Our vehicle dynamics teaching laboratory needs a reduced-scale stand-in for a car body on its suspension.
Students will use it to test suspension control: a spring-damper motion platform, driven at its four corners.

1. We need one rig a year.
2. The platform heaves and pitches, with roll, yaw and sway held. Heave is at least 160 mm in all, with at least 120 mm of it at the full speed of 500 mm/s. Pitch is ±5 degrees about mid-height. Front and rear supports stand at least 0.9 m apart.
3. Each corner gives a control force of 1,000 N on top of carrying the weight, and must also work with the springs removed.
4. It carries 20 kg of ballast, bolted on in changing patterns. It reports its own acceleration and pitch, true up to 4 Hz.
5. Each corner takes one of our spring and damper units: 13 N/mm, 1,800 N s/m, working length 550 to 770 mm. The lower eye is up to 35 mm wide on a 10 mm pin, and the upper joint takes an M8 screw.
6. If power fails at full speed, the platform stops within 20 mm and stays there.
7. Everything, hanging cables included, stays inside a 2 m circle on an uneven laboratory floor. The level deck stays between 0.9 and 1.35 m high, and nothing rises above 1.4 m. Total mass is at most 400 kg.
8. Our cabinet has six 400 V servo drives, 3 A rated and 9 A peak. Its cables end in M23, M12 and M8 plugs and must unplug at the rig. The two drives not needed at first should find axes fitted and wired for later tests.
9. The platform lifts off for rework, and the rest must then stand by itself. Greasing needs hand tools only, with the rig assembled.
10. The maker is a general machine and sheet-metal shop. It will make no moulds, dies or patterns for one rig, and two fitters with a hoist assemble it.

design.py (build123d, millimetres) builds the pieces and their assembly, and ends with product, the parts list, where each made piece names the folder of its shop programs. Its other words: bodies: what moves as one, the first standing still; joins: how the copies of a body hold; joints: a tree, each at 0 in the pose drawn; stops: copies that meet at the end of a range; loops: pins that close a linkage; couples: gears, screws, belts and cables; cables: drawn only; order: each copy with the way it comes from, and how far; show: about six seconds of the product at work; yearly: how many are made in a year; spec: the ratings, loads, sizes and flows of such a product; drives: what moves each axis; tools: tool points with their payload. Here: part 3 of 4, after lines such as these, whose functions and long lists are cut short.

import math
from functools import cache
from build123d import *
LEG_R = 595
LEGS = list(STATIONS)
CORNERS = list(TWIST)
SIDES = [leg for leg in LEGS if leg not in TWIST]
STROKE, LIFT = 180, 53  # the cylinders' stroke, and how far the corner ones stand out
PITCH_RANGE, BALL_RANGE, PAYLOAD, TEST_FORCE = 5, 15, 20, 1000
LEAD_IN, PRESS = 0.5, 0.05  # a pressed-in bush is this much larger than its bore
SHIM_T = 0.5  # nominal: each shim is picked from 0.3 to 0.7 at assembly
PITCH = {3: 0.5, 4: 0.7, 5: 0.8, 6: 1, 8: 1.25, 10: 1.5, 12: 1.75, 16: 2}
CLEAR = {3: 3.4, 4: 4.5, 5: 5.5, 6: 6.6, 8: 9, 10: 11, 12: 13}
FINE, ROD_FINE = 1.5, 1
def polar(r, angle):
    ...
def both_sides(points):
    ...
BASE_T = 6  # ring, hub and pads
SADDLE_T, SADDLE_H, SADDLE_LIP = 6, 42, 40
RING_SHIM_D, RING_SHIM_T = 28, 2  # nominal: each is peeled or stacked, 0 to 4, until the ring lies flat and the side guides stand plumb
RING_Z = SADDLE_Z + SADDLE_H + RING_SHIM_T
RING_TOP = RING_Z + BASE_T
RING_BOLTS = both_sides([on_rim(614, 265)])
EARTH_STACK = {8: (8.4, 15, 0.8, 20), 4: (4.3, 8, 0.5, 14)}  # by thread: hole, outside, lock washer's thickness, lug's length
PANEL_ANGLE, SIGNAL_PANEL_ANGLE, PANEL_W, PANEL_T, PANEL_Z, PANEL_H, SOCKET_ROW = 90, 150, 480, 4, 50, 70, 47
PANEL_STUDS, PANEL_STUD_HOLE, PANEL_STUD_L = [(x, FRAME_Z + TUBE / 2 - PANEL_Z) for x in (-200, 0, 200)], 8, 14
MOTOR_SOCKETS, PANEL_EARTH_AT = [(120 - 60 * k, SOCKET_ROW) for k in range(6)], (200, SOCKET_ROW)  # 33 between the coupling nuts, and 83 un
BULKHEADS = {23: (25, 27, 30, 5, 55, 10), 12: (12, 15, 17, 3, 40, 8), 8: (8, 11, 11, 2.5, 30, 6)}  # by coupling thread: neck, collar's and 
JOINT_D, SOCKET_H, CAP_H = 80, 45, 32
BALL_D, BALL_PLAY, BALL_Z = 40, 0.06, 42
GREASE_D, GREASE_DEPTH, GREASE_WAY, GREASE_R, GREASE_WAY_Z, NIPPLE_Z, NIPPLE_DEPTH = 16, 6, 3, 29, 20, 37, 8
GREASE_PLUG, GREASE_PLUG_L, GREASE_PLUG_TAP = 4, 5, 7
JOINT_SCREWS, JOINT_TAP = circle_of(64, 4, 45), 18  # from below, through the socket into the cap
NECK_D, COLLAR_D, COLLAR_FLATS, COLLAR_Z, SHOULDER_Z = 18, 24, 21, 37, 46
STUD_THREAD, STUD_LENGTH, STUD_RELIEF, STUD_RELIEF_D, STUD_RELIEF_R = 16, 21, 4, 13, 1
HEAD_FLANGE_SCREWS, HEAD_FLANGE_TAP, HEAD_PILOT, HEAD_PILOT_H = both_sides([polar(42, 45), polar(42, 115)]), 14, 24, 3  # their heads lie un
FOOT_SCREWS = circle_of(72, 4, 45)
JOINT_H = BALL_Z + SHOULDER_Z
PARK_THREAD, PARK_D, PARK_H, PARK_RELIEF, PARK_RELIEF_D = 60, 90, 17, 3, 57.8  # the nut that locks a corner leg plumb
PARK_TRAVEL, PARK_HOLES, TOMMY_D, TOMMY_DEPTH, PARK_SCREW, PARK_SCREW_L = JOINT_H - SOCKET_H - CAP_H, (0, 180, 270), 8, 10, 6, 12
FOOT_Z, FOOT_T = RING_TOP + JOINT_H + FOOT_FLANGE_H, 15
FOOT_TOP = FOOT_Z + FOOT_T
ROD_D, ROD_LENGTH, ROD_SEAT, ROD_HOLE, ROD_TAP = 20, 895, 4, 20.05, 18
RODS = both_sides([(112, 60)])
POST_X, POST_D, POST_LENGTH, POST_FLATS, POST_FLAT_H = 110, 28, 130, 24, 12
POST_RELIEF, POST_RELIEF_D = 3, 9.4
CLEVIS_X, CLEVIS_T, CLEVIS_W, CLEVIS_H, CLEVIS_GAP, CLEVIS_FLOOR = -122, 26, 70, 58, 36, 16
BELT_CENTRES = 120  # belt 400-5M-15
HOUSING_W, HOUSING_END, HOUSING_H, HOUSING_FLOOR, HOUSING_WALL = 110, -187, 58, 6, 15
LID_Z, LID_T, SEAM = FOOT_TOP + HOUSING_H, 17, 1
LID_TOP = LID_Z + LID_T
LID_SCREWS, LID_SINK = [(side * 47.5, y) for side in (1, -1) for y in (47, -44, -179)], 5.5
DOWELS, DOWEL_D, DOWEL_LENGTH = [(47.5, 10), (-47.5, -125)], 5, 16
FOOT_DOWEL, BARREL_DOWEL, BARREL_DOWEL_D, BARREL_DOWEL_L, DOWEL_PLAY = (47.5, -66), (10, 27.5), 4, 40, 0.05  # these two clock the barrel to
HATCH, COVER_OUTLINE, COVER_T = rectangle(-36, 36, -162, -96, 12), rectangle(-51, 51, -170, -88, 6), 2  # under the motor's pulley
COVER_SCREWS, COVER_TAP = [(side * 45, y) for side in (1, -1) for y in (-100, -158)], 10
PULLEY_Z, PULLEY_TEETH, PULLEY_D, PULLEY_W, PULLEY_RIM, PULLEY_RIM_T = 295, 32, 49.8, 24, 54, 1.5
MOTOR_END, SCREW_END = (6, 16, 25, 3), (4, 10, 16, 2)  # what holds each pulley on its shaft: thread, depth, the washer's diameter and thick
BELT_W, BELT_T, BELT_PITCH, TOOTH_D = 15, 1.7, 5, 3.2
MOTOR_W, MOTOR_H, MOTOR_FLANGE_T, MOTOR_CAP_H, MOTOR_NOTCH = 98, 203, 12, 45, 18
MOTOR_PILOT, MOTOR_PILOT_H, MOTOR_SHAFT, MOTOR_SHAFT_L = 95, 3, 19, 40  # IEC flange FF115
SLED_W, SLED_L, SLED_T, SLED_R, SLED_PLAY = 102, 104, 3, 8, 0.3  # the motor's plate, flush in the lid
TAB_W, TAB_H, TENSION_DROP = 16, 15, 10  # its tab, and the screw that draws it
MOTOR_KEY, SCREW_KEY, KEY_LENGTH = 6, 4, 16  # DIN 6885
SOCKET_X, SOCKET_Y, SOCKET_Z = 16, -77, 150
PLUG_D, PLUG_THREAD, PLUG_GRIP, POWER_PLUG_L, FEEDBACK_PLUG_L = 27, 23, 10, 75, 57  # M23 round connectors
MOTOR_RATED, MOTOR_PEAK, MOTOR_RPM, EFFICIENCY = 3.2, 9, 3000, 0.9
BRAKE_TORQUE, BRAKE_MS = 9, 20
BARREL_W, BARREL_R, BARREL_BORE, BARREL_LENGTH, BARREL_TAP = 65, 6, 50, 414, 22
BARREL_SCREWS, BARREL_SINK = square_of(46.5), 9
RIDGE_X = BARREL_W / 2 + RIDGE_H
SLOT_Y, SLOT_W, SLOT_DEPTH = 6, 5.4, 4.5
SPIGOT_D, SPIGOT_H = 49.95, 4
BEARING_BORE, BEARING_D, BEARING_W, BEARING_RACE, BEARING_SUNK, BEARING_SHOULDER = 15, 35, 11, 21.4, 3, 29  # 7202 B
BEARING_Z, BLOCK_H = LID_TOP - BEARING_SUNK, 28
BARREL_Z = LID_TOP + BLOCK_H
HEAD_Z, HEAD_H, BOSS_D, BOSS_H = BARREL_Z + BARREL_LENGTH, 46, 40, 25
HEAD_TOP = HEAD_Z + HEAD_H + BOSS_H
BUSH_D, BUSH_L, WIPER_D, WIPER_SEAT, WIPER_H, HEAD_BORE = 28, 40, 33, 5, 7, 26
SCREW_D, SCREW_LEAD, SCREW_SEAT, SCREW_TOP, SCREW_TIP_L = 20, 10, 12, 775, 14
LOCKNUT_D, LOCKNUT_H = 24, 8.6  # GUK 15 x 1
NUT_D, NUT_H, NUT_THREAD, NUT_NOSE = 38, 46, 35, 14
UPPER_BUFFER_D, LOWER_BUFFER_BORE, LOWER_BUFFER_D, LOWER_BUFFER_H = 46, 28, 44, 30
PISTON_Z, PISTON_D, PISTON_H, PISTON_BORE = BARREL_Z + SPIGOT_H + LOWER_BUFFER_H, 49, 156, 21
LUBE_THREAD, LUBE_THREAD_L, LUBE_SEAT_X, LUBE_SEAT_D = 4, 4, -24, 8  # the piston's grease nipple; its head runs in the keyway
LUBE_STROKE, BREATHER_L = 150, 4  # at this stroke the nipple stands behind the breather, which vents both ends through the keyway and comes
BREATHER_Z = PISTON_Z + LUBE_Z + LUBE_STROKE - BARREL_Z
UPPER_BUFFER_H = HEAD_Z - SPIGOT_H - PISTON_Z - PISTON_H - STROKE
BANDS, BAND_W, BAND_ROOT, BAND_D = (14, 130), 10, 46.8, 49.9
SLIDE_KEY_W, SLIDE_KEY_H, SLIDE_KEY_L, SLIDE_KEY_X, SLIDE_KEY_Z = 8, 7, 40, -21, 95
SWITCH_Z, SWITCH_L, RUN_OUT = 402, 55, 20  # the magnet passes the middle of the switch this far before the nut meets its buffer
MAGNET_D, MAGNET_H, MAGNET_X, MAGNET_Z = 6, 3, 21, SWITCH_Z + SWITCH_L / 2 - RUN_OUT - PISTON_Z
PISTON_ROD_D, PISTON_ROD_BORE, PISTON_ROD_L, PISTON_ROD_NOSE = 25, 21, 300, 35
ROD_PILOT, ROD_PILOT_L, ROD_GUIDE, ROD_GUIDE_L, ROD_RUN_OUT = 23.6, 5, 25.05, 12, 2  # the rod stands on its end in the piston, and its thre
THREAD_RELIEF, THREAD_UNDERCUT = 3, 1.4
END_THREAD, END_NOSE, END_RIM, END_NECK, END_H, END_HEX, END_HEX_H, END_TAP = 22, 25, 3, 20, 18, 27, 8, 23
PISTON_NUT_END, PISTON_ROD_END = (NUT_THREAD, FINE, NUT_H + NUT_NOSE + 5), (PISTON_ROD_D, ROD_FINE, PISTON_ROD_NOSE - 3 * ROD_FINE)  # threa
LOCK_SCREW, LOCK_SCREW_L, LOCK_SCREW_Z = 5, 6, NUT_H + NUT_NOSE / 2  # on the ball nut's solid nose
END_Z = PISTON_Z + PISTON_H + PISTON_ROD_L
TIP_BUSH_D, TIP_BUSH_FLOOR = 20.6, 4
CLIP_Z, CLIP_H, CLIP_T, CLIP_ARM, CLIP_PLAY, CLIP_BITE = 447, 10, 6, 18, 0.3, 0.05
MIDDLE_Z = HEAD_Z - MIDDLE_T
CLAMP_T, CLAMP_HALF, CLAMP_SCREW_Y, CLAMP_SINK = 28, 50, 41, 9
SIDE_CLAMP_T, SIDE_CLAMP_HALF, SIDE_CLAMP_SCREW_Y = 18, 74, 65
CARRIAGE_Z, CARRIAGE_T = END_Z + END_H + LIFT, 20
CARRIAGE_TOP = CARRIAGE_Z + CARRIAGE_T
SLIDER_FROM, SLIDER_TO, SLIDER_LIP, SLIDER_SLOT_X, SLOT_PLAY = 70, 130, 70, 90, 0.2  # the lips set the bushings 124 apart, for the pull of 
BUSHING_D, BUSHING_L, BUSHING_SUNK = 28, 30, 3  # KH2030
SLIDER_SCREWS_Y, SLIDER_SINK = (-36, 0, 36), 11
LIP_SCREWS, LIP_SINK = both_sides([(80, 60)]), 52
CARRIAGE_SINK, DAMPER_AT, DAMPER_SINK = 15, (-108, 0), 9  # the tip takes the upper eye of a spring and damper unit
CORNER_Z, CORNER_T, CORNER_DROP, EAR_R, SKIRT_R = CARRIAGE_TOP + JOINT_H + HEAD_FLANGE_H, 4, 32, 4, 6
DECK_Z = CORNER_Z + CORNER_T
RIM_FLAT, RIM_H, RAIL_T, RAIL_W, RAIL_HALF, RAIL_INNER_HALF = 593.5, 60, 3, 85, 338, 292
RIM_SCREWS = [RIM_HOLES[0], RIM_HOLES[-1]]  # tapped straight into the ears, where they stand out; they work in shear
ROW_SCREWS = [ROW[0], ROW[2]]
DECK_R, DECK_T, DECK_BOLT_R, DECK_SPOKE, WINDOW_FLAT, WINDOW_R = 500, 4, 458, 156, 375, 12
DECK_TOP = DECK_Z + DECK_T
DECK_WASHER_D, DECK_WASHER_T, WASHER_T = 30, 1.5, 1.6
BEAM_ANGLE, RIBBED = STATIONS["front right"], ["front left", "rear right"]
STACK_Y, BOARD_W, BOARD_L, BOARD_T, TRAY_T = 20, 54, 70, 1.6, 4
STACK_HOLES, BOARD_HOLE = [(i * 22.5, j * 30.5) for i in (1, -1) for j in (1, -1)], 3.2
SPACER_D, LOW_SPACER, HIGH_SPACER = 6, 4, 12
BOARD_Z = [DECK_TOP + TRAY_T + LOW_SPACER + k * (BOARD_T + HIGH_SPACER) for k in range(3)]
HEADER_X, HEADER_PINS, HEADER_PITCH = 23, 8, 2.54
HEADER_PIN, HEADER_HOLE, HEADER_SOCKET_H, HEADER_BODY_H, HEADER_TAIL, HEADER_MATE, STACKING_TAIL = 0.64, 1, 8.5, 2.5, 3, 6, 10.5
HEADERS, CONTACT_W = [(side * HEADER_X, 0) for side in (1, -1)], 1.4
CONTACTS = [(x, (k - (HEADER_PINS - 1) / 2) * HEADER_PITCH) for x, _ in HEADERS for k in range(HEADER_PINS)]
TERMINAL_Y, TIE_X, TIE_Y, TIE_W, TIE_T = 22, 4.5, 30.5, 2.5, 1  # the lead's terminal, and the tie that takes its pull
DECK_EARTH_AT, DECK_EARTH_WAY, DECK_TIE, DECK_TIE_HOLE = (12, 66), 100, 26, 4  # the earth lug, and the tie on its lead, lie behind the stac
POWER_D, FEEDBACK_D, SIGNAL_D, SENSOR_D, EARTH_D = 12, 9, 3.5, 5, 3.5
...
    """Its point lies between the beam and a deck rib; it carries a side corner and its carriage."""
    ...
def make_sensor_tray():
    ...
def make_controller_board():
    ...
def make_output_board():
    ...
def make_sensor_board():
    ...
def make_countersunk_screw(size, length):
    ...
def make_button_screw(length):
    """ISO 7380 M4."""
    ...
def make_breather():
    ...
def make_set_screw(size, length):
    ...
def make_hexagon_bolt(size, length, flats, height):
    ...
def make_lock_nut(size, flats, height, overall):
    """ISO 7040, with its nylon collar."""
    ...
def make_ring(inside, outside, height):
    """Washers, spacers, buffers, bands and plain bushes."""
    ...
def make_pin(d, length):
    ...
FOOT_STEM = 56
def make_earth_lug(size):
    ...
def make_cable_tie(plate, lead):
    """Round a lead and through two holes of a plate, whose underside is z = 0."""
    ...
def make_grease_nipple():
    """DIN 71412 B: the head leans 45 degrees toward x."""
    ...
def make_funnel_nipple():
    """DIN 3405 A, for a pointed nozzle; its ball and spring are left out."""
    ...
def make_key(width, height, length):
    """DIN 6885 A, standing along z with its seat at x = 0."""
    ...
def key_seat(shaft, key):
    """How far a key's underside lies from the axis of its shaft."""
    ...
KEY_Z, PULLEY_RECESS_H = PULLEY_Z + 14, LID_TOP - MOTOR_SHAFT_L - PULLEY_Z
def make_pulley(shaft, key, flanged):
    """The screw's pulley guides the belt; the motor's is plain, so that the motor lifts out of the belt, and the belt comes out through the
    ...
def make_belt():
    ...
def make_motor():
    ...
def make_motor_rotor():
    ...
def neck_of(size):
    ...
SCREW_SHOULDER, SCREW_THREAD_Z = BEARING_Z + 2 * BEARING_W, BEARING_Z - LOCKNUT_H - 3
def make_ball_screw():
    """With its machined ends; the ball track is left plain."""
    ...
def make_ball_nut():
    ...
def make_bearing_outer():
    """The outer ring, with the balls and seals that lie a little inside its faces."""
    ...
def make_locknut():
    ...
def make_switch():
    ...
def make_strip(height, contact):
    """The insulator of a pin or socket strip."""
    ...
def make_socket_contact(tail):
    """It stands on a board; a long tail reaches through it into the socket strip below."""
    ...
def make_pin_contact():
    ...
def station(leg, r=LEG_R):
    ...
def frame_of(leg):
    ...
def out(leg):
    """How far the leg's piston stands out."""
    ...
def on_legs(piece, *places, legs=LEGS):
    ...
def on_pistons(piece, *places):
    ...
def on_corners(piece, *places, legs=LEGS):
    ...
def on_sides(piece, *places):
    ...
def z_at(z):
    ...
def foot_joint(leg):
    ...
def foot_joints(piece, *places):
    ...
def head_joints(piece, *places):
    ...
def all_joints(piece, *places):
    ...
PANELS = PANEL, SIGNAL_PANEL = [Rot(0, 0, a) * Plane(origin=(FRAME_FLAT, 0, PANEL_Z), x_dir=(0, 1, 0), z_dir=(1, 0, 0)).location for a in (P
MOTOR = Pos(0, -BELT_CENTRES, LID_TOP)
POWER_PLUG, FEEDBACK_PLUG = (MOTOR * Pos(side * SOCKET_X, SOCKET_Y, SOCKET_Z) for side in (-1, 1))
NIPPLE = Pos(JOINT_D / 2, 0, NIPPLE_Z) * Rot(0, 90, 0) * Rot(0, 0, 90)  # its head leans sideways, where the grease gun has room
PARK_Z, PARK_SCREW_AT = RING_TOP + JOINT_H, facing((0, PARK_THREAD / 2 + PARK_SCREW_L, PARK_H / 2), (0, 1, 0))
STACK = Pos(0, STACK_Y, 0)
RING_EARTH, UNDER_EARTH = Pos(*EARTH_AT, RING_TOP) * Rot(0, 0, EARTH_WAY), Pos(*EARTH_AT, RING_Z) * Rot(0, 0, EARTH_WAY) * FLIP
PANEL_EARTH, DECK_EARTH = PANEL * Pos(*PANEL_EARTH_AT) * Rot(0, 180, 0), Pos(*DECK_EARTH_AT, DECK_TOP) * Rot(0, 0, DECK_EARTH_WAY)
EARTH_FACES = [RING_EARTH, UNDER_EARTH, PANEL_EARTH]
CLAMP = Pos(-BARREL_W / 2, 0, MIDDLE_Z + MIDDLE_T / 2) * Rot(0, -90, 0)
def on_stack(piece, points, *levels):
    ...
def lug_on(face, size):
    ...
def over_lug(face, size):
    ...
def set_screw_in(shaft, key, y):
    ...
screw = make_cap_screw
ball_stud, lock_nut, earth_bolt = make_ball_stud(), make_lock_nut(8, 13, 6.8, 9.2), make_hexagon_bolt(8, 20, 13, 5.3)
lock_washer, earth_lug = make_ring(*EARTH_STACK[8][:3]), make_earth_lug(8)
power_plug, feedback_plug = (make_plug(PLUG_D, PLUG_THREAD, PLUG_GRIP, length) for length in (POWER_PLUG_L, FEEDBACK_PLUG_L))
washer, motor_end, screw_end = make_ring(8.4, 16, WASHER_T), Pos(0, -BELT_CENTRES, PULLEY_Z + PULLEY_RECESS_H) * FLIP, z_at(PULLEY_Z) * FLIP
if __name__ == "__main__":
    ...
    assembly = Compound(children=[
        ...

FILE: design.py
        *on_corners(make_hexagon_bolt(10, 30, 16, 6.4), *at(RING_BOLTS, RING_TOP + 2)),  # Ring bolt
        *on_corners(make_lock_nut(10, 16, 8.4, 11.4), *at(RING_BOLTS, RING_Z - RING_SHIM_T - SADDLE_T, FLIP)),  # Ring nut
        *[face * lock_washer for face in EARTH_FACES],  # Earth lock washer
        *[lug_on(face, 8) * earth_lug for face in EARTH_FACES],  # Earth lug
        *[over_lug(face, 8) * earth_bolt for face in (RING_EARTH, PANEL_EARTH)],  # Earth bolt
        *[place * lock_nut for place in (over_lug(UNDER_EARTH, 8), PANEL * Pos(*PANEL_EARTH_AT, PANEL_T))],  # Earth nut
        *on_legs(make_pedestal(), z_at(RING_TOP), legs=SIDES),  # Pedestal
        *on_legs(screw(8, 20), *at(FOOT_SCREWS, RING_Z, FLIP), legs=SIDES),  # Pedestal screw
        *all_joints(make_ball_socket(), Location()),  # Ball socket
        *all_joints(make_joint_shim(), z_at(SOCKET_FACE)),  # Joint shim
        *all_joints(make_ball_cap(), z_at(SOCKET_H)),  # Ball cap
        *head_joints(screw(6, 80), *at(JOINT_SCREWS, -CARRIAGE_T, FLIP)),  # Joint screw
        *foot_joints(screw(6, 65), *at(JOINT_SCREWS, -BASE_T, FLIP)),  # Foot joint screw
        *all_joints(make_grease_nipple(), NIPPLE),  # Grease nipple
        *all_joints(make_set_screw(GREASE_PLUG, GREASE_PLUG_L), facing((JOINT_D / 2 - 0.5, 0, GREASE_WAY_Z), (1, 0, 0))),  # Grease plug
        *on_corners(ball_stud, z_at(CARRIAGE_TOP + BALL_Z)),  # Ball stud
        *on_legs(ball_stud, z_at(RING_TOP + BALL_Z), legs=CORNERS),  # Ball stud
        *on_legs(make_foot_flange(), z_at(PARK_Z), legs=CORNERS),  # Foot flange

        *on_legs(make_parking_nut(), z_at(PARK_Z), legs=CORNERS),  # Parking nut
        *on_legs(make_set_screw(PARK_SCREW, PARK_SCREW_L), z_at(PARK_Z) * PARK_SCREW_AT, legs=CORNERS),  # Parking screw
        *on_legs(make_foot_plate(), z_at(FOOT_Z)),  # Foot plate
        *on_legs(make_guide_rod(), *at(RODS, FOOT_TOP - ROD_SEAT)),  # Guide rod
        *on_legs(screw(8, 25), *at(RODS, FOOT_Z, FLIP)),  # Rod screw
        *on_legs(make_post(), Pos(POST_X, 0, FOOT_Z) * Rot(0, 0, 90)),  # Post
        *on_legs(make_clevis(), Pos(CLEVIS_X, 0, FOOT_TOP), legs=CORNERS),  # Clevis
        *on_legs(screw(8, 30), *at(CLEVIS_HOLES, FOOT_Z, FLIP), legs=CORNERS),  # Clevis screw
        *on_legs(make_belt_housing(), z_at(FOOT_TOP)),  # Belt housing
        *on_legs(make_belt_cover(), z_at(FOOT_TOP - COVER_T)),  # Belt cover
        *on_legs(make_button_screw(10), *at(COVER_SCREWS, FOOT_TOP - COVER_T, FLIP)),  # Cover screw
        *on_legs(screw(8, 35), *at(FOOT_SCREWS, FOOT_TOP + HOUSING_FLOOR)),  # Foot screw
        *on_legs(make_pin(DOWEL_D, DOWEL_LENGTH), Pos(*FOOT_DOWEL, FOOT_TOP - DOWEL_DEPTH), *at(DOWELS, LID_Z - DOWEL_DEPTH)),  # Dowel
        *on_legs(make_pin(BARREL_DOWEL_D, BARREL_DOWEL_L), Pos(*BARREL_DOWEL, LID_TOP - BARREL_DOWEL_IN)),  # Barrel dowel
        *on_legs(make_drive_plate(), z_at(LID_Z)),  # Drive plate
        *on_legs(screw(5, 25), *at(LID_SCREWS, LID_TOP - LID_SINK)),  # Lid screw
        *on_legs(make_motor(), MOTOR),  # Motor
        *on_legs(make_motor_rotor(), MOTOR),  # Motor rotor
        *on_legs(make_motor_plate(), MOTOR * z_at(-SLED_T)),  # Motor plate
        *on_legs(make_button_screw(16), facing((0, HOUSING_END, LID_TOP - TENSION_DROP), (0, -1, 0))),  # Tension screw
        *on_legs(washer, *at(MOTOR_HOLES, LID_TOP + MOTOR_FLANGE_T)),  # Motor washer
        *on_legs(screw(8, 30), *at(MOTOR_HOLES, LID_TOP + MOTOR_FLANGE_T + WASHER_T)),  # Motor screw
        *on_legs(power_plug, POWER_PLUG),  # Power plug
        *on_legs(feedback_plug, FEEDBACK_PLUG),  # Feedback plug
        *on_legs(make_key(MOTOR_KEY, MOTOR_KEY, KEY_LENGTH), Pos(key_seat(MOTOR_SHAFT, MOTOR_KEY), -BELT_CENTRES, KEY_Z)),  # Motor key
        *on_legs(make_pulley(MOTOR_SHAFT, MOTOR_KEY, False), Pos(0, -BELT_CENTRES, PULLEY_Z)),  # Motor pulley
        *on_legs(make_key(SCREW_KEY, SCREW_KEY, KEY_LENGTH), Pos(key_seat(SCREW_SEAT, SCREW_KEY), 0, KEY_Z)),  # Screw key
        *on_legs(make_pulley(SCREW_SEAT, SCREW_KEY, True), z_at(PULLEY_Z)),  # Screw pulley
        *on_legs(make_set_screw(4, 8), set_screw_in(MOTOR_SHAFT, MOTOR_KEY, -BELT_CENTRES), set_screw_in(SCREW_SEAT, SCREW_KEY, 0)),  # Pulley screw
        *on_legs(make_ring(CLEAR[6], *MOTOR_END[2:]), motor_end),  # Motor end washer
        *on_legs(screw(*MOTOR_END[:2]), motor_end * z_at(MOTOR_END[3])),  # Motor end screw
        *on_legs(make_ring(CLEAR[4], *SCREW_END[2:]), screw_end),  # Spindle end washer
        *on_legs(screw(*SCREW_END[:2]), screw_end * z_at(SCREW_END[3])),  # Spindle end screw
        *on_legs(make_belt(), Pos(0, -BELT_CENTRES / 2, PULLEY_Z + (PULLEY_W - BELT_W) / 2)),  # Belt
        *on_legs(make_bearing_housing(), z_at(LID_TOP)),  # Bearing housing
        *on_legs(make_ring(25, BEARING_D - 0.1, SHIM_T), z_at(SCREW_SHOULDER)),  # Bearing shim
        *on_legs(make_bearing_outer(), z_at(BEARING_Z + BEARING_W), z_at(BEARING_Z)),  # Bearing outer
        *on_legs(make_ring(BEARING_BORE, BEARING_RACE, BEARING_W), z_at(BEARING_Z + BEARING_W), z_at(BEARING_Z)),  # Bearing inner
        *on_legs(make_locknut(), z_at(BEARING_Z - LOCKNUT_H)),  # Locknut
        *on_legs(make_ball_screw(), z_at(PULLEY_Z)),  # Ball screw
        *on_legs(make_tip_bush(), z_at(SCREW_TOP + TIP_BUSH_FLOOR - TIP_BUSH_H)),  # Tip bush
        *on_legs(screw(6, 16), z_at(SCREW_TOP + TIP_BUSH_FLOOR)),  # Tip screw
        *on_legs(make_ring(LOWER_BUFFER_BORE, LOWER_BUFFER_D, LOWER_BUFFER_H), z_at(BARREL_Z + SPIGOT_H)),  # Lower buffer
        *on_pistons(make_ball_nut(), z_at(PISTON_Z)),  # Ball nut
        *on_pistons(make_guide_piston(), z_at(PISTON_Z)),  # Guide piston
        *on_pistons(make_ring(BAND_ROOT, BAND_D, BAND_W), *[z_at(PISTON_Z + z) for z in BANDS]),  # Guide band
        *on_pistons(make_key(SLIDE_KEY_W, SLIDE_KEY_H, SLIDE_KEY_L), Pos(SLIDE_KEY_X - SLIDE_KEY_H, 0, PISTON_Z + SLIDE_KEY_Z)),  # Slide key
        *on_pistons(make_pin(MAGNET_D, MAGNET_H), facing((MAGNET_X, 0, PISTON_Z + MAGNET_Z), (1, 0, 0))),  # Magnet
        *on_pistons(make_funnel_nipple(), z_at(PISTON_Z) * LUBE_SEAT),  # Piston nipple
        *on_pistons(make_piston_rod(), z_at(PISTON_Z + PISTON_H)),  # Piston rod
        *on_pistons(make_set_screw(LOCK_SCREW, LOCK_SCREW_L), facing((0, NUT_THREAD / 2 + LOCK_SCREW_L, PISTON_Z + LOCK_SCREW_Z), (0, 1, 0))),  # Lock screw
        *on_pistons(make_rod_end(), z_at(END_Z)),  # Rod end
        *on_legs(make_barrel(), z_at(BARREL_Z)),  # Barrel
        *on_legs(make_breather(), facing((-BARREL_W / 2, 0, BARREL_Z + BREATHER_Z), (-1, 0, 0))),  # Breather
        *on_legs(make_cylinder_head(), z_at(HEAD_Z)),  # Cylinder head
        *on_legs(screw(8, 55), *at(BARREL_SCREWS, LID_Z + BARREL_SINK, FLIP), *at(BARREL_SCREWS, HEAD_Z + HEAD_H - BARREL_SINK)),  # Barrel screw
        *on_legs(make_ring(27, UPPER_BUFFER_D, UPPER_BUFFER_H), z_at(HEAD_Z - SPIGOT_H - UPPER_BUFFER_H)),  # Upper buffer
        *on_legs(make_ring(PISTON_ROD_D + 0.08, BUSH_D + PRESS, BUSH_L), z_at(HEAD_TOP - WIPER_SEAT - BUSH_L)),  # Rod bush
        *on_legs(make_ring(PISTON_ROD_D, WIPER_D + PRESS, WIPER_H), z_at(HEAD_TOP - WIPER_SEAT)),  # Wiper
        *on_legs(make_switch(), Pos(RIDGE_X, SLOT_Y, SWITCH_Z)),  # Limit switch
        *on_legs(make_switch_clip(), z_at(CLIP_Z)),  # Switch clip
        *on_legs(make_set_screw(4, CLIP_T), *[z_at(CLIP_Z) * facing(*place) * z_at(-CLIP_BITE) for place in CLIP_SCREWS]),  # Clip screw
        *on_legs(make_middle_plate(), z_at(MIDDLE_Z)),  # Middle plate
        *on_legs(make_barrel_clamp(), CLAMP, legs=CORNERS),  # Barrel clamp
        *on_legs(screw(8, 45), *[CLAMP * place for place in at(CLAMP_SCREWS, CLAMP_T - CLAMP_SINK)], legs=CORNERS),  # Clamp screw
        *on_legs(make_side_clamp(), CLAMP, legs=SIDES),  # Side clamp
        *on_legs(screw(8, 35), *[CLAMP * place for place in at(SIDE_CLAMP_SCREWS, SIDE_CLAMP_T - CLAMP_SINK)], legs=SIDES),  # Side clamp screw
        *on_legs(make_slider_block(), z_at(CARRIAGE_Z - SLIDER_LIP)),  # Slider block
        *on_legs(make_ring(ROD_HOLE, BUSHING_D + PRESS, BUSHING_L), *at(RODS, CARRIAGE_TOP + SLIDER_LIP - BUSHING_SUNK - BUSHING_L), *at(RODS, CARRIAGE_Z - SLIDER_LIP + BUSHING_SUNK)),  # Ball bushing
        *on_legs(make_carriage_plate(), z_at(CARRIAGE_Z), legs=CORNERS),  # Carriage plate
        *on_legs(make_side_carriage_plate(), z_at(CARRIAGE_Z), legs=SIDES),  # Side carriage plate
        *on_legs(screw(10, 50), *[facing((SLIDER_TO - SLIDER_SINK, y, CARRIAGE_Z + CARRIAGE_T / 2), (1, 0, 0)) for y in SLIDER_SCREWS_Y]),  # Slider screw
        *on_legs(screw(6, 30), *at(LIP_SCREWS, CARRIAGE_TOP + SLIDER_LIP - LIP_SINK)),  # Lip screw
        *on_legs(screw(12, 25), z_at(CARRIAGE_TOP - CARRIAGE_SINK), legs=CORNERS),  # Piston screw
        *on_corners(make_head_flange(), z_at(CARRIAGE_TOP + JOINT_H)),  # Head flange
        *on_corners(make_corner_plate(), z_at(CORNER_Z)),  # Corner plate
        *on_corners(make_countersunk_screw(5, 16), *at(HEAD_FLANGE_SCREWS, DECK_Z)),  # Flange screw
        *on_sides(make_rim_rail(), Pos(0, RIM_FLAT, DECK_Z)),  # Rim rail
        *on_sides(screw(8, 20), *[facing((side * s, RIM_FLAT - RAIL_T, DECK_Z + z), (0, -1, 0)) for s, z in RIM_SCREWS for side in (1, -1)]),  # Rim screw
        *on_corners(screw(8, 20), *at(both_sides(ROW_SCREWS), DECK_Z + RAIL_T)),  # Rail screw
        z_at(DECK_Z) * make_deck(),  # Deck-1
        Rot(0, 0, BEAM_ANGLE) * z_at(DECK_Z) * make_deck_beam(),  # Deck beam-1
        *on_corners(make_deck_rib(), Pos(-LEG_R, 0, DECK_Z), legs=RIBBED),  # Deck rib
        *on_corners(make_side_rib(), Pos(-LEG_R, 0, DECK_Z), legs=SIDES),  # Side rib
        *on_corners(make_countersunk_screw(6, 16), Pos(*RIB_SCREW_AT, DECK_Z)),  # Rib screw
        *on_corners(make_ring(8.4, DECK_WASHER_D, DECK_WASHER_T), Pos(DECK_BOLT_R - LEG_R, 0, DECK_TOP)),  # Deck washer
        *on_corners(washer, Pos(DECK_BOLT_R - LEG_R, 0, DECK_TOP + DECK_WASHER_T)),  # Deck screw washer
        *on_corners(screw(8, 25), Pos(DECK_BOLT_R - LEG_R, 0, DECK_TOP + DECK_WASHER_T + WASHER_T)),  # Deck screw
        *on_corners(lock_nut, *at(both_sides(ROW_SCREWS), CORNER_Z, FLIP)),  # Platform nut
        DECK_EARTH * make_ring(*EARTH_STACK[4][:3]),  # Deck lock washer-1
        lug_on(DECK_EARTH, 4) * make_earth_lug(4),  # Deck earth lug-1
        over_lug(DECK_EARTH, 4) * screw(4, 6),  # Deck earth screw-1
        STACK * z_at(DECK_TOP) * make_sensor_tray(),  # Sensor tray-1
        *on_stack(make_ring(BOARD_HOLE, SPACER_D, LOW_SPACER), STACK_HOLES, DECK_TOP + TRAY_T),  # Low spacer
        STACK * z_at(BOARD_Z[0]) * make_controller_board(),  # Controller board-1
        STACK * z_at(BOARD_Z[1]) * make_output_board(),  # Output board-1
        STACK * z_at(BOARD_Z[2]) * make_sensor_board(),  # Sensor board-1
        *on_stack(make_ring(BOARD_HOLE, SPACER_D, HIGH_SPACER), STACK_HOLES, BOARD_Z[0] + BOARD_T, BOARD_Z[1] + BOARD_T),  # High spacer
        *on_stack(make_strip(HEADER_SOCKET_H, CONTACT_W), HEADERS, BOARD_Z[0] + BOARD_T),  # Header socket
        *on_stack(make_socket_contact(HEADER_TAIL), CONTACTS, BOARD_Z[0] + BOARD_T),  # Socket contact
        *on_stack(make_strip(HEADER_SOCKET_H, CONTACT_W), HEADERS, BOARD_Z[1] + BOARD_T),  # Stacking header
        *on_stack(make_socket_contact(STACKING_TAIL), CONTACTS, BOARD_Z[1] + BOARD_T),  # Stacking contact
        *on_stack(make_strip(HEADER_BODY_H, HEADER_PIN), HEADERS, BOARD_Z[2] - HEADER_BODY_H),  # Header pins
        *on_stack(make_pin_contact(), CONTACTS, BOARD_Z[2] + HEADER_TAIL),  # Pin contact
        *on_stack(screw(3, 40), STACK_HOLES, BOARD_Z[2] + BOARD_T),  # Stack screw
        STACK * Pos(0, TIE_Y, BOARD_Z[2]) * make_cable_tie(BOARD_T, SENSOR_D),  # Cable tie-1
        DECK_EARTH * Pos(DECK_TIE, 0, -DECK_T) * Rot(0, 0, 90) * make_cable_tie(DECK_T, EARTH_D),  # Deck tie-1
    ])


# ---------------------------------------------------------------- the product
def named(piece, *numbers):
    return [f"{piece}-{n}" for n in numbers]


def run(piece, count, first=1):
    return named(piece, *range(first, first + count))


def of(legs, piece, each=1, among=LEGS, after=0):
    """The copies of a piece on one leg or several: each a leg, on the legs among, behind after other copies."""
    legs = [legs] if isinstance(legs, str) else legs
    return [name for leg in legs if leg in among for name in run(piece, each, after + among.index(leg) * each + 1)]


def one(leg, piece, **how):
    return of(leg, piece, **how)[0]


def foot_of(legs, piece):
    return of(legs, piece, 1, CORNERS, len(LEGS))


def point(place, x=0, y=0, z=0):
    return [round(v, 3) for v in (place * Pos(x, y, z)).position]


def way(place, x, y, z):
    return [round(b - a, 6) for a, b in zip(place.position, (place * Pos(x, y, z)).position)]


def made(name, material, finish, **more):
    return {name: {"folder": name.lower().replace(" ", "_"), "material": material, "finish": finish, **more}}


def bought(name, what, material, finish, grams, *threads, **more):
    return {name: {"bought": what, "material": material, "finish": finish, "grams": grams, **({"threads": list(threads)} if threads else {}), **more}}


def thread(male, d, pitch, start, end):
    start, end = ([0, 0, q] if isinstance(q, (int, float)) else list(q) for q in (start, end))
    return {"male": male, "d": d, "pitch": pitch, "from": start, "to": end}


def pulley_thread(shaft, key):
    z = KEY_Z - PULLEY_Z
    return thread(False, 4, PITCH[4], (key_seat(shaft, key) + key + 0.2, 0, z), (PULLEY_D / 2 - 2, 0, z))


def bulkhead_thread(size, pitch=1):
    """The thread that holds it in the panel; the one in front, M23 x 1, M12 x 1 or M8 x 1, is for the cabinet's plug."""
    return thread(True, BULKHEADS[size][0], pitch, 0, neck_of(size))


def bulkhead_nut_thread(size, pitch=1):
    return thread(False, BULKHEADS[size][0], pitch, 0, BULKHEADS[size][3])


STEEL, ALUMINIUM, BLACK, BRIGHT = "mild steel S235", "aluminium 6061-T6", "#26272b paint", "aluminium"
SERVO = f"servo motor 400 V, 3.2 N m at 3000 rpm, flange 98, with multiturn encoder and 24 V holding brake of {BRAKE_TORQUE} N m, rated for emergency stops, closing in {BRAKE_MS} ms"
BALL_SCREW, BEARING = "ball screw 20 x 10 with machined ends, and screw-in nut with radial grease hole", "angular contact ball bearing 7202 B, sealed, 15 x 35 x 11"
SOCKET_STRIP, STACKING_STRIP, PIN_STRIP = "socket strip 1 x 8, pitch 2.54, 8.5 high", "stack-through socket strip 1 x 8, pitch 2.54, 8.5 high, tails 10.5", "pin strip 1 x 8, pitch 2.54"
# Every screw and stud without a lock nut is fitted with medium thread locker, but for the tension and the parking screws. The clamp screws take 6 N m, the clip's side screws 0.4,
# its switch screw 0.15. The rod end is held by its hexagon while the piston screw is tightened, so that no torque runs through the rod.
STANDARD = {"Foot nut": "ISO4032 M12", "Ring washer": "ISO7089 M10", "Ring bolt": "ISO4017 M10x30", "Ring nut": "ISO7040 M10", "Earth bolt": "ISO4017 M8x20", "Earth nut": "ISO7040 M8",
            "Foot joint screw": "ISO4762 M6x65", "Lock screw": "ISO4026 M5x6", "Platform nut": "ISO7040 M8", "Deck earth screw": "ISO4762 M4x6",
            "Pedestal screw": "ISO4762 M8x20", "Joint screw": "ISO4762 M6x80", "Rod screw": "ISO4762 M8x25", "Clevis screw": "ISO4762 M8x30", "Foot screw": "ISO4762 M8x35",
            "Dowel": "ISO2338 5x16", "Lid screw": "ISO4762 M5x25", "Motor screw": "ISO4762 M8x30", "Pulley screw": "ISO4026 M4x8", "Tip screw": "ISO4762 M6x16", "Magnet": "MAGNET 6x3",
            "Barrel screw": "ISO4762 M8x55", "Clip screw": "ISO4026 M4x6", "Clamp screw": "ISO4762 M8x45", "Side clamp screw": "ISO4762 M8x35", "Slider screw": "ISO4762 M10x50", "Lip screw": "ISO4762 M6x30",
            "Piston screw": "ISO4762 M12x25", "Flange screw": "ISO10642 M5x16", "Rim screw": "ISO4762 M8x20", "Rail screw": "ISO4762 M8x20", "Deck screw": "ISO4762 M8x25", "Stack screw": "ISO4762 M3x40",
            "Grease plug": "ISO4026 M4x5", "Cover screw": "ISO7380 M4x10", "Barrel dowel": "ISO2338 4x40", "Tension screw": "ISO7380 M4x16", "Motor washer": "ISO7089 M8",
            "Motor end screw": "ISO4762 M6x16", "Spindle end screw": "ISO4762 M4x10", "Deck screw washer": "ISO7089 M8"}
PIECES = {
    **{k: v for name in ("Frame tube", "Spoke", "Hub plate", "Foot pad", "Saddle", "Connector panel", "Signal panel", "Ring plate") for k, v in made(name, STEEL, BLACK).items()},
    **{k: v for name in ("Pedestal", "Clevis", "Belt housing", "Drive plate", "Bearing housing", "Cylinder head", "Switch clip", "Middle plate", "Barrel clamp",
                         "Side clamp", "Slider block", "Carriage plate", "Side carriage plate") for k, v in made(name, ALUMINIUM, BRIGHT).items()},
    **made("Barrel", "aluminium 6063-T6", BRIGHT),
    **made("Ball socket", "brass C360", "brass"), **made("Ball cap", "brass C360", "brass"), **made("Joint shim", "brass C260", "brass"),
    **made("Ball stud", "alloy steel 42CrMo4", "steel", threads=[thread(True, STUD_THREAD, PITCH[STUD_THREAD], SHOULDER_Z + STUD_RELIEF, SHOULDER_Z + STUD_LENGTH)]),
    **made("Foot flange", ALUMINIUM, BRIGHT, threads=[thread(False, STUD_THREAD, PITCH[STUD_THREAD], 0, STUD_TAP), thread(True, PARK_THREAD, FINE, 0, PARK_H - PARK_RELIEF)]),
    **made("Parking nut", "steel C45", "blackened steel", threads=[thread(False, PARK_THREAD, FINE, 0, PARK_H)]),
    **made("Head flange", ALUMINIUM, BRIGHT, threads=[thread(False, STUD_THREAD, PITCH[STUD_THREAD], 0, HEAD_FLANGE_TOP)]),
    **made("Foot plate", ALUMINIUM, BRIGHT, threads=[thread(False, 12, PITCH[12], (POST_X, 0, 0), (POST_X, 0, FOOT_T))]),
    **made("Post", ALUMINIUM, BRIGHT, threads=[thread(True, 12, PITCH[12], POST_RELIEF, FOOT_T)]),
    **made("Guide rod", "hardened shaft steel", "steel"),
    **made("Motor plate", STEEL, "zinc steel"), **made("Belt cover", "aluminium 5052-H32", BRIGHT),
    **made("Guide piston", ALUMINIUM, BRIGHT, threads=[thread(False, *PISTON_NUT_END[:2], NUT_H, PISTON_NUT_END[2]), thread(False, *PISTON_ROD_END[:2], PISTON_H - ROD_GUIDE_L, PISTON_H - PISTON_ROD_END[2])]),
    **made("Piston rod", "stainless steel 304", "stainless steel", threads=[thread(True, PISTON_ROD_D, ROD_FINE, ROD_THREAD_FROM, ROD_THREAD_TO), thread(False, END_THREAD, ROD_FINE, PISTON_ROD_L, PISTON_ROD_L - PISTON_ROD_TAP)]),
    **made("Rod end", "steel C45", "blackened steel", threads=[thread(True, END_THREAD, ROD_FINE, -END_NOSE, -THREAD_RELIEF)]),
    **made("Tip bush", "brass C360", "brass"),
    **made("Corner plate", STEEL, "zinc steel"), **made("Rim rail", STEEL, "zinc steel"), **made("Deck", "aluminium 5052-H32", BRIGHT),
    **made("Deck beam", ALUMINIUM, BRIGHT), **made("Deck rib", ALUMINIUM, BRIGHT), **made("Side rib", ALUMINIUM, BRIGHT),
    **made("Sensor tray", "acrylic", "clear"), **made("Controller board", "FR4", "#1b2a3a plastic"), **made("Output board", "FR4", "#c0281e plastic"), **made("Sensor board", "FR4", "#1d6b45 plastic"),
    **{name: {"bought": what, **({"finish": "zinc steel"} if what.startswith(("ISO4762", "ISO10642", "ISO7380")) and "clamp" not in name.lower() else {})} for name, what in STANDARD.items()},
    **bought("Levelling foot", "levelling foot 50 with M12 stem", "steel", "black plastic", 90, thread(True, 12, PITCH[12], 16, FOOT_STEM)),
    **bought("Panel stud", "weld stud ISO 13918 PT M6 x 14", "steel", "steel", 3, thread(True, 6, PITCH[6], 1, PANEL_STUD_L)),
    **bought("Panel nut", "serrated flange nut DIN 6923 M6", "steel", "zinc steel", 3, thread(False, 6, PITCH[6], 0, 6)),  # bites through the paint, and bonds panels and frame
    **bought("Motor socket", "M23 power bulkhead receptacle with cable clamp, keyed, 8 pins, 630 V 28 A", "zinc", "nickel", 120, bulkhead_thread(23, FINE)),
    **bought("Feedback socket", "M23 signal bulkhead receptacle with cable clamp, keyed, 12 pins, 125 V 7 A", "zinc", "nickel", 100, bulkhead_thread(23, FINE)),
    **bought("Signal socket", "M8 bulkhead receptacle with cable clamp, 3 pins, 60 V 3 A", "brass", "nickel", 12, bulkhead_thread(8)),
    **bought("Sensor socket", "M12 bulkhead receptacle with cable clamp, A-coded, 4 pins, 60 V 4 A", "brass", "nickel", 30, bulkhead_thread(12)),
    **bought("Socket nut", "lock nut M25 x 1.5, 30 x 5", "brass", "nickel", 12, bulkhead_nut_thread(23, FINE)),
    **bought("Signal nut", "lock nut M8 x 1, 11 x 2.5", "brass", "nickel", 1, bulkhead_nut_thread(8)),
    **bought("Sensor nut", "lock nut M12 x 1, 17 x 3", "brass", "nickel", 3.5, bulkhead_nut_thread(12)),
    **bought("Signal plug", "M8 cable plug, 3 pins, 60 V 3 A", "PA6", "black plastic", 4, thread(True, 8, 1, 0, -BULKHEADS[8][5])),
    **bought("Lead socket", "M8 cable socket, 3 poles, 60 V 3 A", "zinc", "nickel", 8, thread(False, 8, 1, 0, -BULKHEADS[8][5])),

    **bought("Power plug", "M23 power plug, keyed, 8 socket contacts, 630 V 28 A", "zinc", "nickel", 130, thread(False, PLUG_THREAD, 1, 0, -PLUG_GRIP)),
    **bought("Feedback plug", "M23 signal plug, keyed, 12 socket contacts", "zinc", "nickel", 95, thread(False, PLUG_THREAD, 1, 0, -PLUG_GRIP)),
    **bought("Grease nipple", "grease nipple DIN 71412 B M6, 45 degrees", "steel", "zinc steel", 8, thread(True, 6, PITCH[6], 0, -5.5)),
    **bought("Piston nipple", "funnel grease nipple DIN 3405 A M4", "steel", "zinc steel", 0.6, thread(True, LUBE_THREAD, PITCH[LUBE_THREAD], 0, -LUBE_THREAD_L)),
    **bought("Ring shim", "laminated shim washer 11 x 28 x 2, in leaves of 0.05", "stainless steel 304", "stainless steel", 8),
    **bought("Rib screw", "countersunk socket screw DIN 7991 M6 x 16, 10.9", "steel", "blackened steel", 4, thread(True, 6, PITCH[6], -CORNER_T, -16)),
    **bought("Parking screw", "set screw M6 x 12 with brass pad", "steel", "blackened steel", 2, thread(True, PARK_SCREW, PITCH[PARK_SCREW], 0, -PARK_SCREW_L)),
    **bought("Motor end washer", "shaft end washer 6.6 x 25 x 3", "steel", "zinc steel", 11), **bought("Spindle end washer", "shaft end washer 4.5 x 16 x 2", "steel", "zinc steel", 3),
    **bought("Motor", SERVO, "aluminium", "#1c1d21 paint", 4100, *[thread(True, PLUG_THREAD, 1, (side * SOCKET_X, SOCKET_Y, SOCKET_Z), (side * SOCKET_X, SOCKET_Y, SOCKET_Z - PLUG_GRIP)) for side in (1, -1)]),
    **bought("Motor rotor", SERVO, "steel", "steel", 1300, thread(False, MOTOR_END[0], PITCH[MOTOR_END[0]], -MOTOR_SHAFT_L, MOTOR_END[1] - MOTOR_SHAFT_L)),
    **bought("Motor key", "parallel key DIN 6885 A 6 x 6 x 16", "steel", "steel", 4), **bought("Screw key", "parallel key DIN 6885 A 4 x 4 x 16", "steel", "steel", 2),
    **bought("Motor pulley", "timing pulley HTD 5M, 32 teeth, no flanges, bore 19 with keyway, recess and lead-in", "aluminium", BRIGHT, 90, pulley_thread(MOTOR_SHAFT, MOTOR_KEY)),
    **bought("Screw pulley", "timing pulley HTD 5M, 32 teeth, flanged, bore 12 with keyway", "aluminium", BRIGHT, 115, pulley_thread(SCREW_SEAT, SCREW_KEY)),
    **bought("Belt", "timing belt HTD 400-5M-15", "rubber CR", "black rubber", 22),
    **bought("Bearing outer", BEARING, "bearing steel 100Cr6", "steel", 32), **bought("Bearing inner", BEARING, "bearing steel 100Cr6", "steel", 14),
    **bought("Locknut", "self-locking shaft nut GUK M15 x 1, 24 x 8.6", "steel", "zinc steel", 15, thread(False, BEARING_BORE, 1, 0, LOCKNUT_H)),
    **bought("Bearing shim", "shim ring DIN 988, 25 x 35 x 0.5", "steel", "steel", 2),
    **bought("Breather", "sintered breather plug M6 x 4 with hexagon socket head", "sintered bronze", "bronze", 2, thread(True, 6, PITCH[6], 0, -BREATHER_L)),
    **bought("Ball screw", BALL_SCREW, "steel", "steel", 1000, thread(True, BEARING_BORE, 1, SCREW_THREAD_Z - PULLEY_Z, BEARING_Z - PULLEY_Z + 1), thread(False, 6, PITCH[6], SCREW_TOP - PULLEY_Z, SCREW_TOP - PULLEY_Z - 15),
             thread(False, SCREW_END[0], PITCH[SCREW_END[0]], 0, SCREW_END[1])),
    **bought("Ball nut", BALL_SCREW, "steel", "steel", 330, thread(True, NUT_THREAD, FINE, NUT_H, NUT_H + NUT_NOSE)),
    **bought("Lower buffer", "polyurethane buffer ring 44 x 28 x 30, 80 Shore A", "TPU", "#c8a23c plastic", 33), **bought("Upper buffer", "polyurethane buffer 46 x 27 x 40", "TPU", "#c8a23c plastic", 52),
    **bought("Guide band", "split PTFE guide band 50 x 10 x 1.55", "PTFE", "#6b4a2b plastic", 5, flexible=True),
    **bought("Slide key", "sliding key DIN 6885 A 8 x 7 x 40, bronze", "phosphor bronze", "bronze", 19),
    **bought("Rod bush", "wrapped bronze plain bearing 25 x 28 x 40", "phosphor bronze", "bronze", 42),
    **bought("Wiper", "rod wiper 25 x 33 x 7", "rubber NBR", "black rubber", 3),  # free, its lip is 0.6 under the rod and its rim 0.3 over the seat: drawn as fitted
    **bought("Limit switch", "magnetic cylinder switch for a 5.4 slot, 24 V 100 mA", "PA6", "black plastic", 6),
    **bought("Ball bushing", "linear ball bushing KH2030, 20 x 28 x 30, sealed", "bearing steel 100Cr6", "blackened steel", 33),
    **bought("Earth lock washer", "serrated lock washer DIN 6798 A 8.4", "steel", "zinc steel", 0.8), **bought("Earth lug", "ring cable lug M8 for 2.5 mm2", "copper", "nickel", 2),
    **bought("Deck washer", "wide washer 8.4 x 30 x 1.5", "steel", "zinc steel", 8),
    **bought("Low spacer", "nylon spacer 3.2 x 6 x 4", "PA6", "black plastic", 0.1), **bought("High spacer", "nylon spacer 3.2 x 6 x 12", "PA6", "black plastic", 0.3),
    **bought("Deck lock washer", "serrated lock washer DIN 6798 A 4.3", "steel", "zinc steel", 0.2), **bought("Deck earth lug", "ring cable lug M4 for 2.5 mm2", "copper", "nickel", 1),
    **{k: v for name in ("Cable tie", "Deck tie") for k, v in bought(name, "cable tie 2.5 x 100, cut off", "PA6", "black plastic", 0.2, flexible=True).items()},
    **bought("Header socket", SOCKET_STRIP, "PBT-GF30", "black plastic", 0.4), **bought("Socket contact", SOCKET_STRIP, "phosphor bronze", "brass", 0.05),
    **bought("Stacking header", STACKING_STRIP, "PBT-GF30", "black plastic", 0.4), **bought("Stacking contact", STACKING_STRIP, "phosphor bronze", "brass", 0.08),
    **bought("Header pins", PIN_STRIP, "PBT-GF30", "black plastic", 0.2), **bought("Pin contact", PIN_STRIP, "brass", "brass", 0.04),
}


def clamp_copies(leg):
    """The leg's clamp, and its two screws."""
    return [*of(leg, "Barrel clamp", 1, CORNERS), *of(leg, "Side clamp", 1, SIDES), *of(leg, "Clamp screw", 2, CORNERS), *of(leg, "Side clamp screw", 2, SIDES)]


def leg_copies(leg):
    """What stands on the foot plate and doesn't move against it."""
    singles = ("Foot plate", "Post", "Belt housing", "Drive plate", "Motor", "Power plug", "Feedback plug", "Belt", "Bearing housing", "Bearing shim", "Lower buffer", "Barrel", "Breather",
               "Cylinder head", "Upper buffer", "Rod bush", "Wiper", "Limit switch", "Switch clip", "Middle plate", "Belt cover", "Barrel dowel", "Motor plate", "Tension screw")
    several = {"Guide rod": 2, "Rod screw": 2, "Foot screw": 4, "Dowel": 3, "Lid screw": 6, "Cover screw": 4, "Motor washer": 4, "Motor screw": 4, "Bearing outer": 2, "Barrel screw": 8, "Clip screw": 3}
    return [*[one(leg, n) for n in singles], *[c for n, each in several.items() for c in of(leg, n, each)], *clamp_copies(leg),
            *foot_of(leg, "Ball stud"), *of(leg, "Foot flange", 1, CORNERS), *of(leg, "Clevis", 1, CORNERS), *of(leg, "Clevis screw", 2, CORNERS)]


def piston_copies(leg):
    return [*[one(leg, n) for n in ("Guide piston", "Ball nut", "Slide key", "Magnet", "Piston nipple", "Piston rod", "Rod end", "Lock screw")], *of(leg, "Guide band", 2)]


def plate_of(leg):
    return one(leg, "Carriage plate", among=CORNERS) if leg in CORNERS else one(leg, "Side carriage plate", among=SIDES)


def carriage_copies(leg):
    return [plate_of(leg), *[one(leg, n) for n in ("Slider block", "Ball socket", "Joint shim", "Ball cap", "Grease nipple", "Grease plug")], *of(leg, "Ball bushing", 4), *of(leg, "Slider screw", 3),
            *of(leg, "Lip screw", 2), *of(leg, "Joint screw", 4), *of(leg, "Piston screw", 1, CORNERS)]


def carrier(leg):
    """The body that carries the leg's cylinder."""
    return f"{leg} leg" if leg in CORNERS else "base"


def piston_of(leg):
    return f"{leg} carriage" if leg in CORNERS else f"{leg} piston"


def slide_of(leg):
    return f"{leg} cylinder"


STRIPS = {"Controller board-1": ("Header socket", "Socket contact"), "Output board-1": ("Stacking header", "Stacking contact"), "Sensor board-1": ("Header pins", "Pin contact")}


def strip_copies(board, k):
    """One of a board's two strips: its insulator and its contacts."""
    insulator, contact = STRIPS[board]
    return [f"{insulator}-{k + 1}", *run(contact, HEADER_PINS, k * HEADER_PINS + 1)]


STAR = ["Deck beam-1", *run("Deck rib", 2), *run("Side rib", 2)]
BODIES = {"base": ["Ring plate-1"], "platform": [
    "Deck-1", "Sensor tray-1", "Controller board-1", "Output board-1", "Sensor board-1", *of(LEGS, "Ball stud"), *of(LEGS, "Head flange"), *of(LEGS, "Corner plate"), *of(LEGS, "Flange screw", 4),
    *of(LEGS, "Rim rail"), *of(LEGS, "Rim screw", 4), *of(LEGS, "Rail screw", 4), *of(LEGS, "Deck washer"), *of(LEGS, "Deck screw"), *run("Low spacer", 4), *run("High spacer", 8),
    *STAR, *of(LEGS, "Rib screw"), *of(LEGS, "Deck screw washer"), *[copy for board in STRIPS for k in (0, 1) for copy in strip_copies(board, k)],
    *run("Stack screw", 4), *run("Platform nut", 24), "Deck lock washer-1", "Deck earth lug-1", "Deck earth screw-1", "Cable tie-1", "Deck tie-1"]}
TRAVEL, HEAD_BALL_Z, PARKED = [-LIFT, STROKE - LIFT], CARRIAGE_TOP + BALL_Z, -360 * PARK_TRAVEL / FINE
JOINTS, LOOPS, COUPLES, STOPS, DRIVES = [], [], [], [], []
JOINS = [*[[a, b, "weld"] for k in range(1, 7) for a, b in (  # MAG fillet welds
    (f"Frame tube-{k}", f"Frame tube-{k % 6 + 1}"), (f"Saddle-{k}", f"Frame tube-{k}"), (f"Saddle-{k % 6 + 1}", f"Frame tube-{k}"), (f"Saddle-{k}", f"Spoke-{k}"),
    (f"Foot pad-{k}", f"Spoke-{k}"), ("Hub plate-1", f"Spoke-{k}"), ("Hub plate-2", f"Spoke-{k}"))],
    *[[stud, tube, "weld"] for first, tube in ((1, "Frame tube-2"), (4, "Frame tube-3")) for stud in run("Panel stud", 3, first)],
    *[[rib, "Deck beam-1", "weld"] for rib in STAR[1:]], ["Side rib-1", "Deck rib-2", "weld"], ["Side rib-2", "Deck rib-1", "weld"],  # TIG, in the bevels, dressed flush on top
    *[[bar, "Deck-1", "glue"] for bar in STAR],  # toughened epoxy, which leaves the deck flat
    ["Cable tie-1", "Sensor board-1", "tie"], ["Deck tie-1", "Deck-1", "tie"],
    *[[copy, board, "solder"] for board, (_, contact) in STRIPS.items() for copy in run(contact, len(CONTACTS))]]
NEWTONS = 2 * math.pi * EFFICIENCY * 1000 / SCREW_LEAD  # a newton metre of the motor, through the 1:1 belt

for leg in LEGS:
    place, slide = frame_of(leg), slide_of(leg)
    BODIES[f"{leg} carriage"] = carriage_copies(leg)
    BODIES.setdefault(piston_of(leg), []).extend(piston_copies(leg))
    BODIES.setdefault(carrier(leg), []).extend(leg_copies(leg))
    BODIES[f"{leg} screw"] = [*[one(leg, n) for n in ("Ball screw", "Locknut", "Screw key", "Screw pulley", "Spindle end washer", "Spindle end screw", "Tip bush", "Tip screw")], *of(leg, "Bearing inner", 2), of(leg, "Pulley screw", 2)[1]]
    BODIES[f"{leg} rotor"] = [*[one(leg, n) for n in ("Motor rotor", "Motor key", "Motor pulley", "Motor end washer", "Motor end screw")], of(leg, "Pulley screw", 2)[0]]
    if leg in CORNERS:  # the range is the ball's own: under the platform a leg leans 0.2 degrees at most, and without it the parking nut is down
        JOINTS.append({"name": f"{leg} foot", "type": "ball", "on": "base", "moves": carrier(leg), "at": point(place, z=RING_TOP + BALL_Z), "axis": UP, "range": [-BALL_RANGE, BALL_RANGE]})
        nut, screw, flange_copy = (one(leg, piece, among=CORNERS) for piece in ("Parking nut", "Parking screw", "Foot flange"))
        BODIES[f"{leg} parking nut"] = [nut, screw]
        JOINTS.append({"name": f"{leg} parking", "type": "screw", "on": carrier(leg), "moves": f"{leg} parking nut", "at": point(place, z=PARK_Z), "axis": UP, "pitch": FINE,
                       "range": [PARKED, 0], "holds_by": [screw, flange_copy]})
        STOPS += [{"joint": f"{leg} parking", "at": 0, "between": [nut, flange_copy]}, {"joint": f"{leg} parking", "at": PARKED, "between": [nut, *foot_of(leg, "Ball cap")]}]
    JOINTS += [
        {"name": slide, "type": "slide", "on": carrier(leg), "moves": piston_of(leg), "at": point(place, z=HEAD_Z), "axis": UP, "range": [-out(leg), STROKE - out(leg)],
         **({} if leg in CORNERS else {"after": {"heave": TRAVEL[1]}})},  # a side cylinder isn't coupled: it runs free until it meets its carriage
        {"name": f"{leg} screw", "type": "hinge", "on": carrier(leg), "moves": f"{leg} screw", "at": point(place, z=BEARING_Z + BEARING_W), "axis": UP},
        {"name": f"{leg} rotor", "type": "hinge", "on": carrier(leg), "moves": f"{leg} rotor", "at": point(place * MOTOR), "axis": UP}]
    if leg != "right":
        LOOPS.append({"between": [f"{leg} carriage", "platform"], "type": "ball", "at": point(place, z=HEAD_BALL_Z), "axis": UP})
    COUPLES += [{"follows": f"{leg} screw", "drive": slide, "ratio": -360 / SCREW_LEAD, "between": [one(leg, "Ball screw"), one(leg, "Ball nut")], "unit": True},
                {"follows": f"{leg} rotor", "drive": f"{leg} screw", "ratio": 1, "between": [one(leg, "Motor pulley"), one(leg, "Screw pulley")], "belt": one(leg, "Belt")}]
    STOPS += [{"joint": slide, "at": -out(leg), "between": [one(leg, "Ball nut"), one(leg, "Lower buffer")]},
              {"joint": slide, "at": STROKE - out(leg), "between": [one(leg, "Guide piston"), one(leg, "Upper buffer")]}]
    DRIVES.append({"joint": slide, "by": [one(leg, "Motor"), one(leg, "Motor rotor")], "rated": MOTOR_RATED * NEWTONS // 100 * 100, "peak": MOTOR_PEAK * NEWTONS // 100 * 100,
                   "speed": MOTOR_RPM / 60 * SCREW_LEAD, "brake": True})
    JOINS += [*[[c, one(leg, "Slider block"), "press"] for c in of(leg, "Ball bushing", 4)],
              *[[one(leg, a), one(leg, b), how] for a, b, how in (
                  ("Rod bush", "Cylinder head", "press"), ("Wiper", "Cylinder head", "press"), ("Upper buffer", "Cylinder head", "glue"), ("Lower buffer", "Bearing housing", "glue"),
                  ("Magnet", "Guide piston", "glue"), ("Slide key", "Guide piston", "press"))]]

# The platform's two freedoms, which the four corner cylinders set through the loops. Roll and twist are held at zero by the drives, under the skew trip below.
JOINTS += [
    {"name": "heave", "type": "slide", "on": "base", "moves": "right carriage", "at": point(frame_of("right"), RODS[0][0], 0, CARRIAGE_Z), "axis": UP, "range": TRAVEL},
    {"name": "pitch", "type": "hinge", "on": "right carriage", "moves": "platform", "at": [LEG_R, 0, HEAD_BALL_Z], "axis": [1, 0, 0], "range": [-PITCH_RANGE, PITCH_RANGE]},
    {"name": "left guide", "type": "slide", "on": "base", "moves": "left carriage", "at": point(frame_of("left"), RODS[0][0], 0, CARRIAGE_Z), "axis": UP, "range": TRAVEL}]


# Order of assembly
def put(copies, towards=UP, travel=60, **more):
    return {"put": [copies] if isinstance(copies, str) else copies, "from": list(towards), "travel": travel, **more}


def group(name, *steps):
    return {"group": name, "steps": list(steps)}


def socket_steps(name, copies, place):
    """A ball socket takes its plug and nipple on the bench, and its shim in place."""
    outward = way(place, 1, 0, 0)
    return [group(name, put(copies("Ball socket")), put(copies("Grease plug"), outward, 15), put(copies("Grease nipple"), outward, 15)), put(f"@{name}"), put(copies("Joint shim"), UP, 10)]


def base_steps():
    sockets = [step for leg in CORNERS for step in socket_steps(f"{leg} foot socket", lambda piece: foot_of(leg, piece), foot_joint(leg))]
    return [group("frame", put(run("Spoke", 6)), put("Hub plate-1"), put("Hub plate-2", DOWN), put(run("Saddle", 6)), put(run("Foot pad", 6), DOWN),
                  *[put(f"Frame tube-{k + 1}", (*polar(1, 60 * k + 30), 0)) for k in range(6)], *[put(run("Panel stud", 3, 3 * k + 1), way(panel, *UP), 10) for k, panel in enumerate(PANELS)],
                  group("feet", put(run("Levelling foot", 7)), put(run("Foot nut", 7))), put("@feet", DOWN, 30)), put("@frame"),
            put(run("Ring shim", 12), UP, 10),  # the bare ring has been clamped on the welded frame as the jig for the saddles' holes
            group("ring", put("Ring plate-1"), put(run("Pedestal", 2)), put(run("Pedestal screw", 8), DOWN, 30),
                  *sockets, put(foot_of(CORNERS, "Ball stud"), UP, 40), put(foot_of(CORNERS, "Ball cap"), UP, 80), put(run("Foot joint screw", 16), DOWN, 70),
                  put("Earth lock washer-1", UP, 10), put("Earth lug-1", UP, 10), put("Earth bolt-1", UP, 25),
                  *[put(copy, DOWN, 16) for copy in ("Earth lock washer-2", "Earth lug-2", "Earth nut-1")]), put("@ring"),
            put(run("Ring washer", 12), UP, 10), put(run("Ring bolt", 12), UP, 35),
            *[{"put": of(leg, "Ring nut", 2), "path": [[0, 0, -17], way(station(leg), 60, 0, 0)]} for leg in LEGS],
            group("foot flanges", put(run("Foot flange", 4)), put(run("Parking nut", 4), DOWN, 25),
                  *[put(of(leg, "Parking screw", 1, CORNERS), way(frame_of(leg), 0, 1, 0), 20) for leg in CORNERS]),
            put("@foot flanges", UP, 30)]  # the parking nuts are then run down, and stay so until the platform is on


def cylinder_steps(leg):
    """The cylinder with its motor and belt, built on the bench."""
    outward, inward, left, right = (way(frame_of(leg), *v) for v in ((1, 0, 0), (-1, 0, 0), (0, 1, 0), (0, -1, 0)))
    c = lambda piece: one(leg, piece)
    outer, inner, barrel_screws, clip_screws = of(leg, "Bearing outer", 2), of(leg, "Bearing inner", 2), of(leg, "Barrel screw", 8), of(leg, "Clip screw", 3)
    pulley_screws = of(leg, "Pulley screw", 2)
    return [group(f"{leg} cylinder",
                  put([c("Ball screw"), c("Ball nut")]), put(c("Tip bush"), UP, 25), put(c("Tip screw"), UP, 25),
                  put(c("Lower buffer"), DOWN, 100), put(c("Bearing housing"), DOWN, 90), put(c("Bearing shim"), DOWN, 80),
                  put([outer[0], inner[0]], DOWN, 80), put([outer[1], inner[1]], DOWN, 70), put(c("Locknut"), DOWN, 50),
                  put(c("Guide piston"), UP, 380), {"put": of(leg, "Guide band", 2), "in_place": "opened"}, put(c("Slide key"), inward, 15), put(c("Magnet"), outward, 15),
                  put(c("Piston nipple"), inward, 10),
                  put(c("Piston rod"), UP, 270), put(c("Lock screw"), left, 20), put(c("Barrel"), UP, 560), put(c("Breather"), inward, 15),
                  put(c("Barrel dowel"), DOWN, 45), put(c("Drive plate"), DOWN, 60), put(barrel_screws[:4], DOWN, 65),
                  group(f"{leg} head", put(c("Cylinder head")), put(c("Rod bush")), put(c("Wiper"), UP, 15), put(c("Upper buffer"), DOWN, 15)), put(f"@{leg} head", UP, 190),
                  put(barrel_screws[4:], UP, 65), put(c("Rod end"), UP, 35),
                  put(c("Limit switch"), outward, 15), put(c("Switch clip"), outward, 30), put(clip_screws[0], left, 15), put(clip_screws[1], right, 15), put(clip_screws[2], outward, 15),
                  put(c("Screw key"), outward, 15), put(c("Screw pulley"), DOWN, 35), put(c("Spindle end washer"), DOWN, 10), put(c("Spindle end screw"), DOWN, 15), put(pulley_screws[1], outward, 25),
                  {"put": [c("Belt")], "in_place": "threaded"},  # endless: it is hooked slack over the pulley's flange
                  put(c("Motor plate"), UP, 20), put(c("Tension screw"), right, 20),
                  group(f"{leg} motor", put([c("Motor"), c("Motor rotor")]), put(c("Motor key"), outward, 15), put(c("Motor pulley"), DOWN, 35),
                        put(c("Motor end washer"), DOWN, 15), put(c("Motor end screw"), DOWN, 25), put(pulley_screws[0], outward, 25)),
                  put(f"@{leg} motor"), put(of(leg, "Motor washer", 4), UP, 10), put(of(leg, "Motor screw", 4), UP, 35)),  # tightened once the tension screw has drawn the belt to 150 N a strand
            put(f"@{leg} cylinder", UP, 900)]
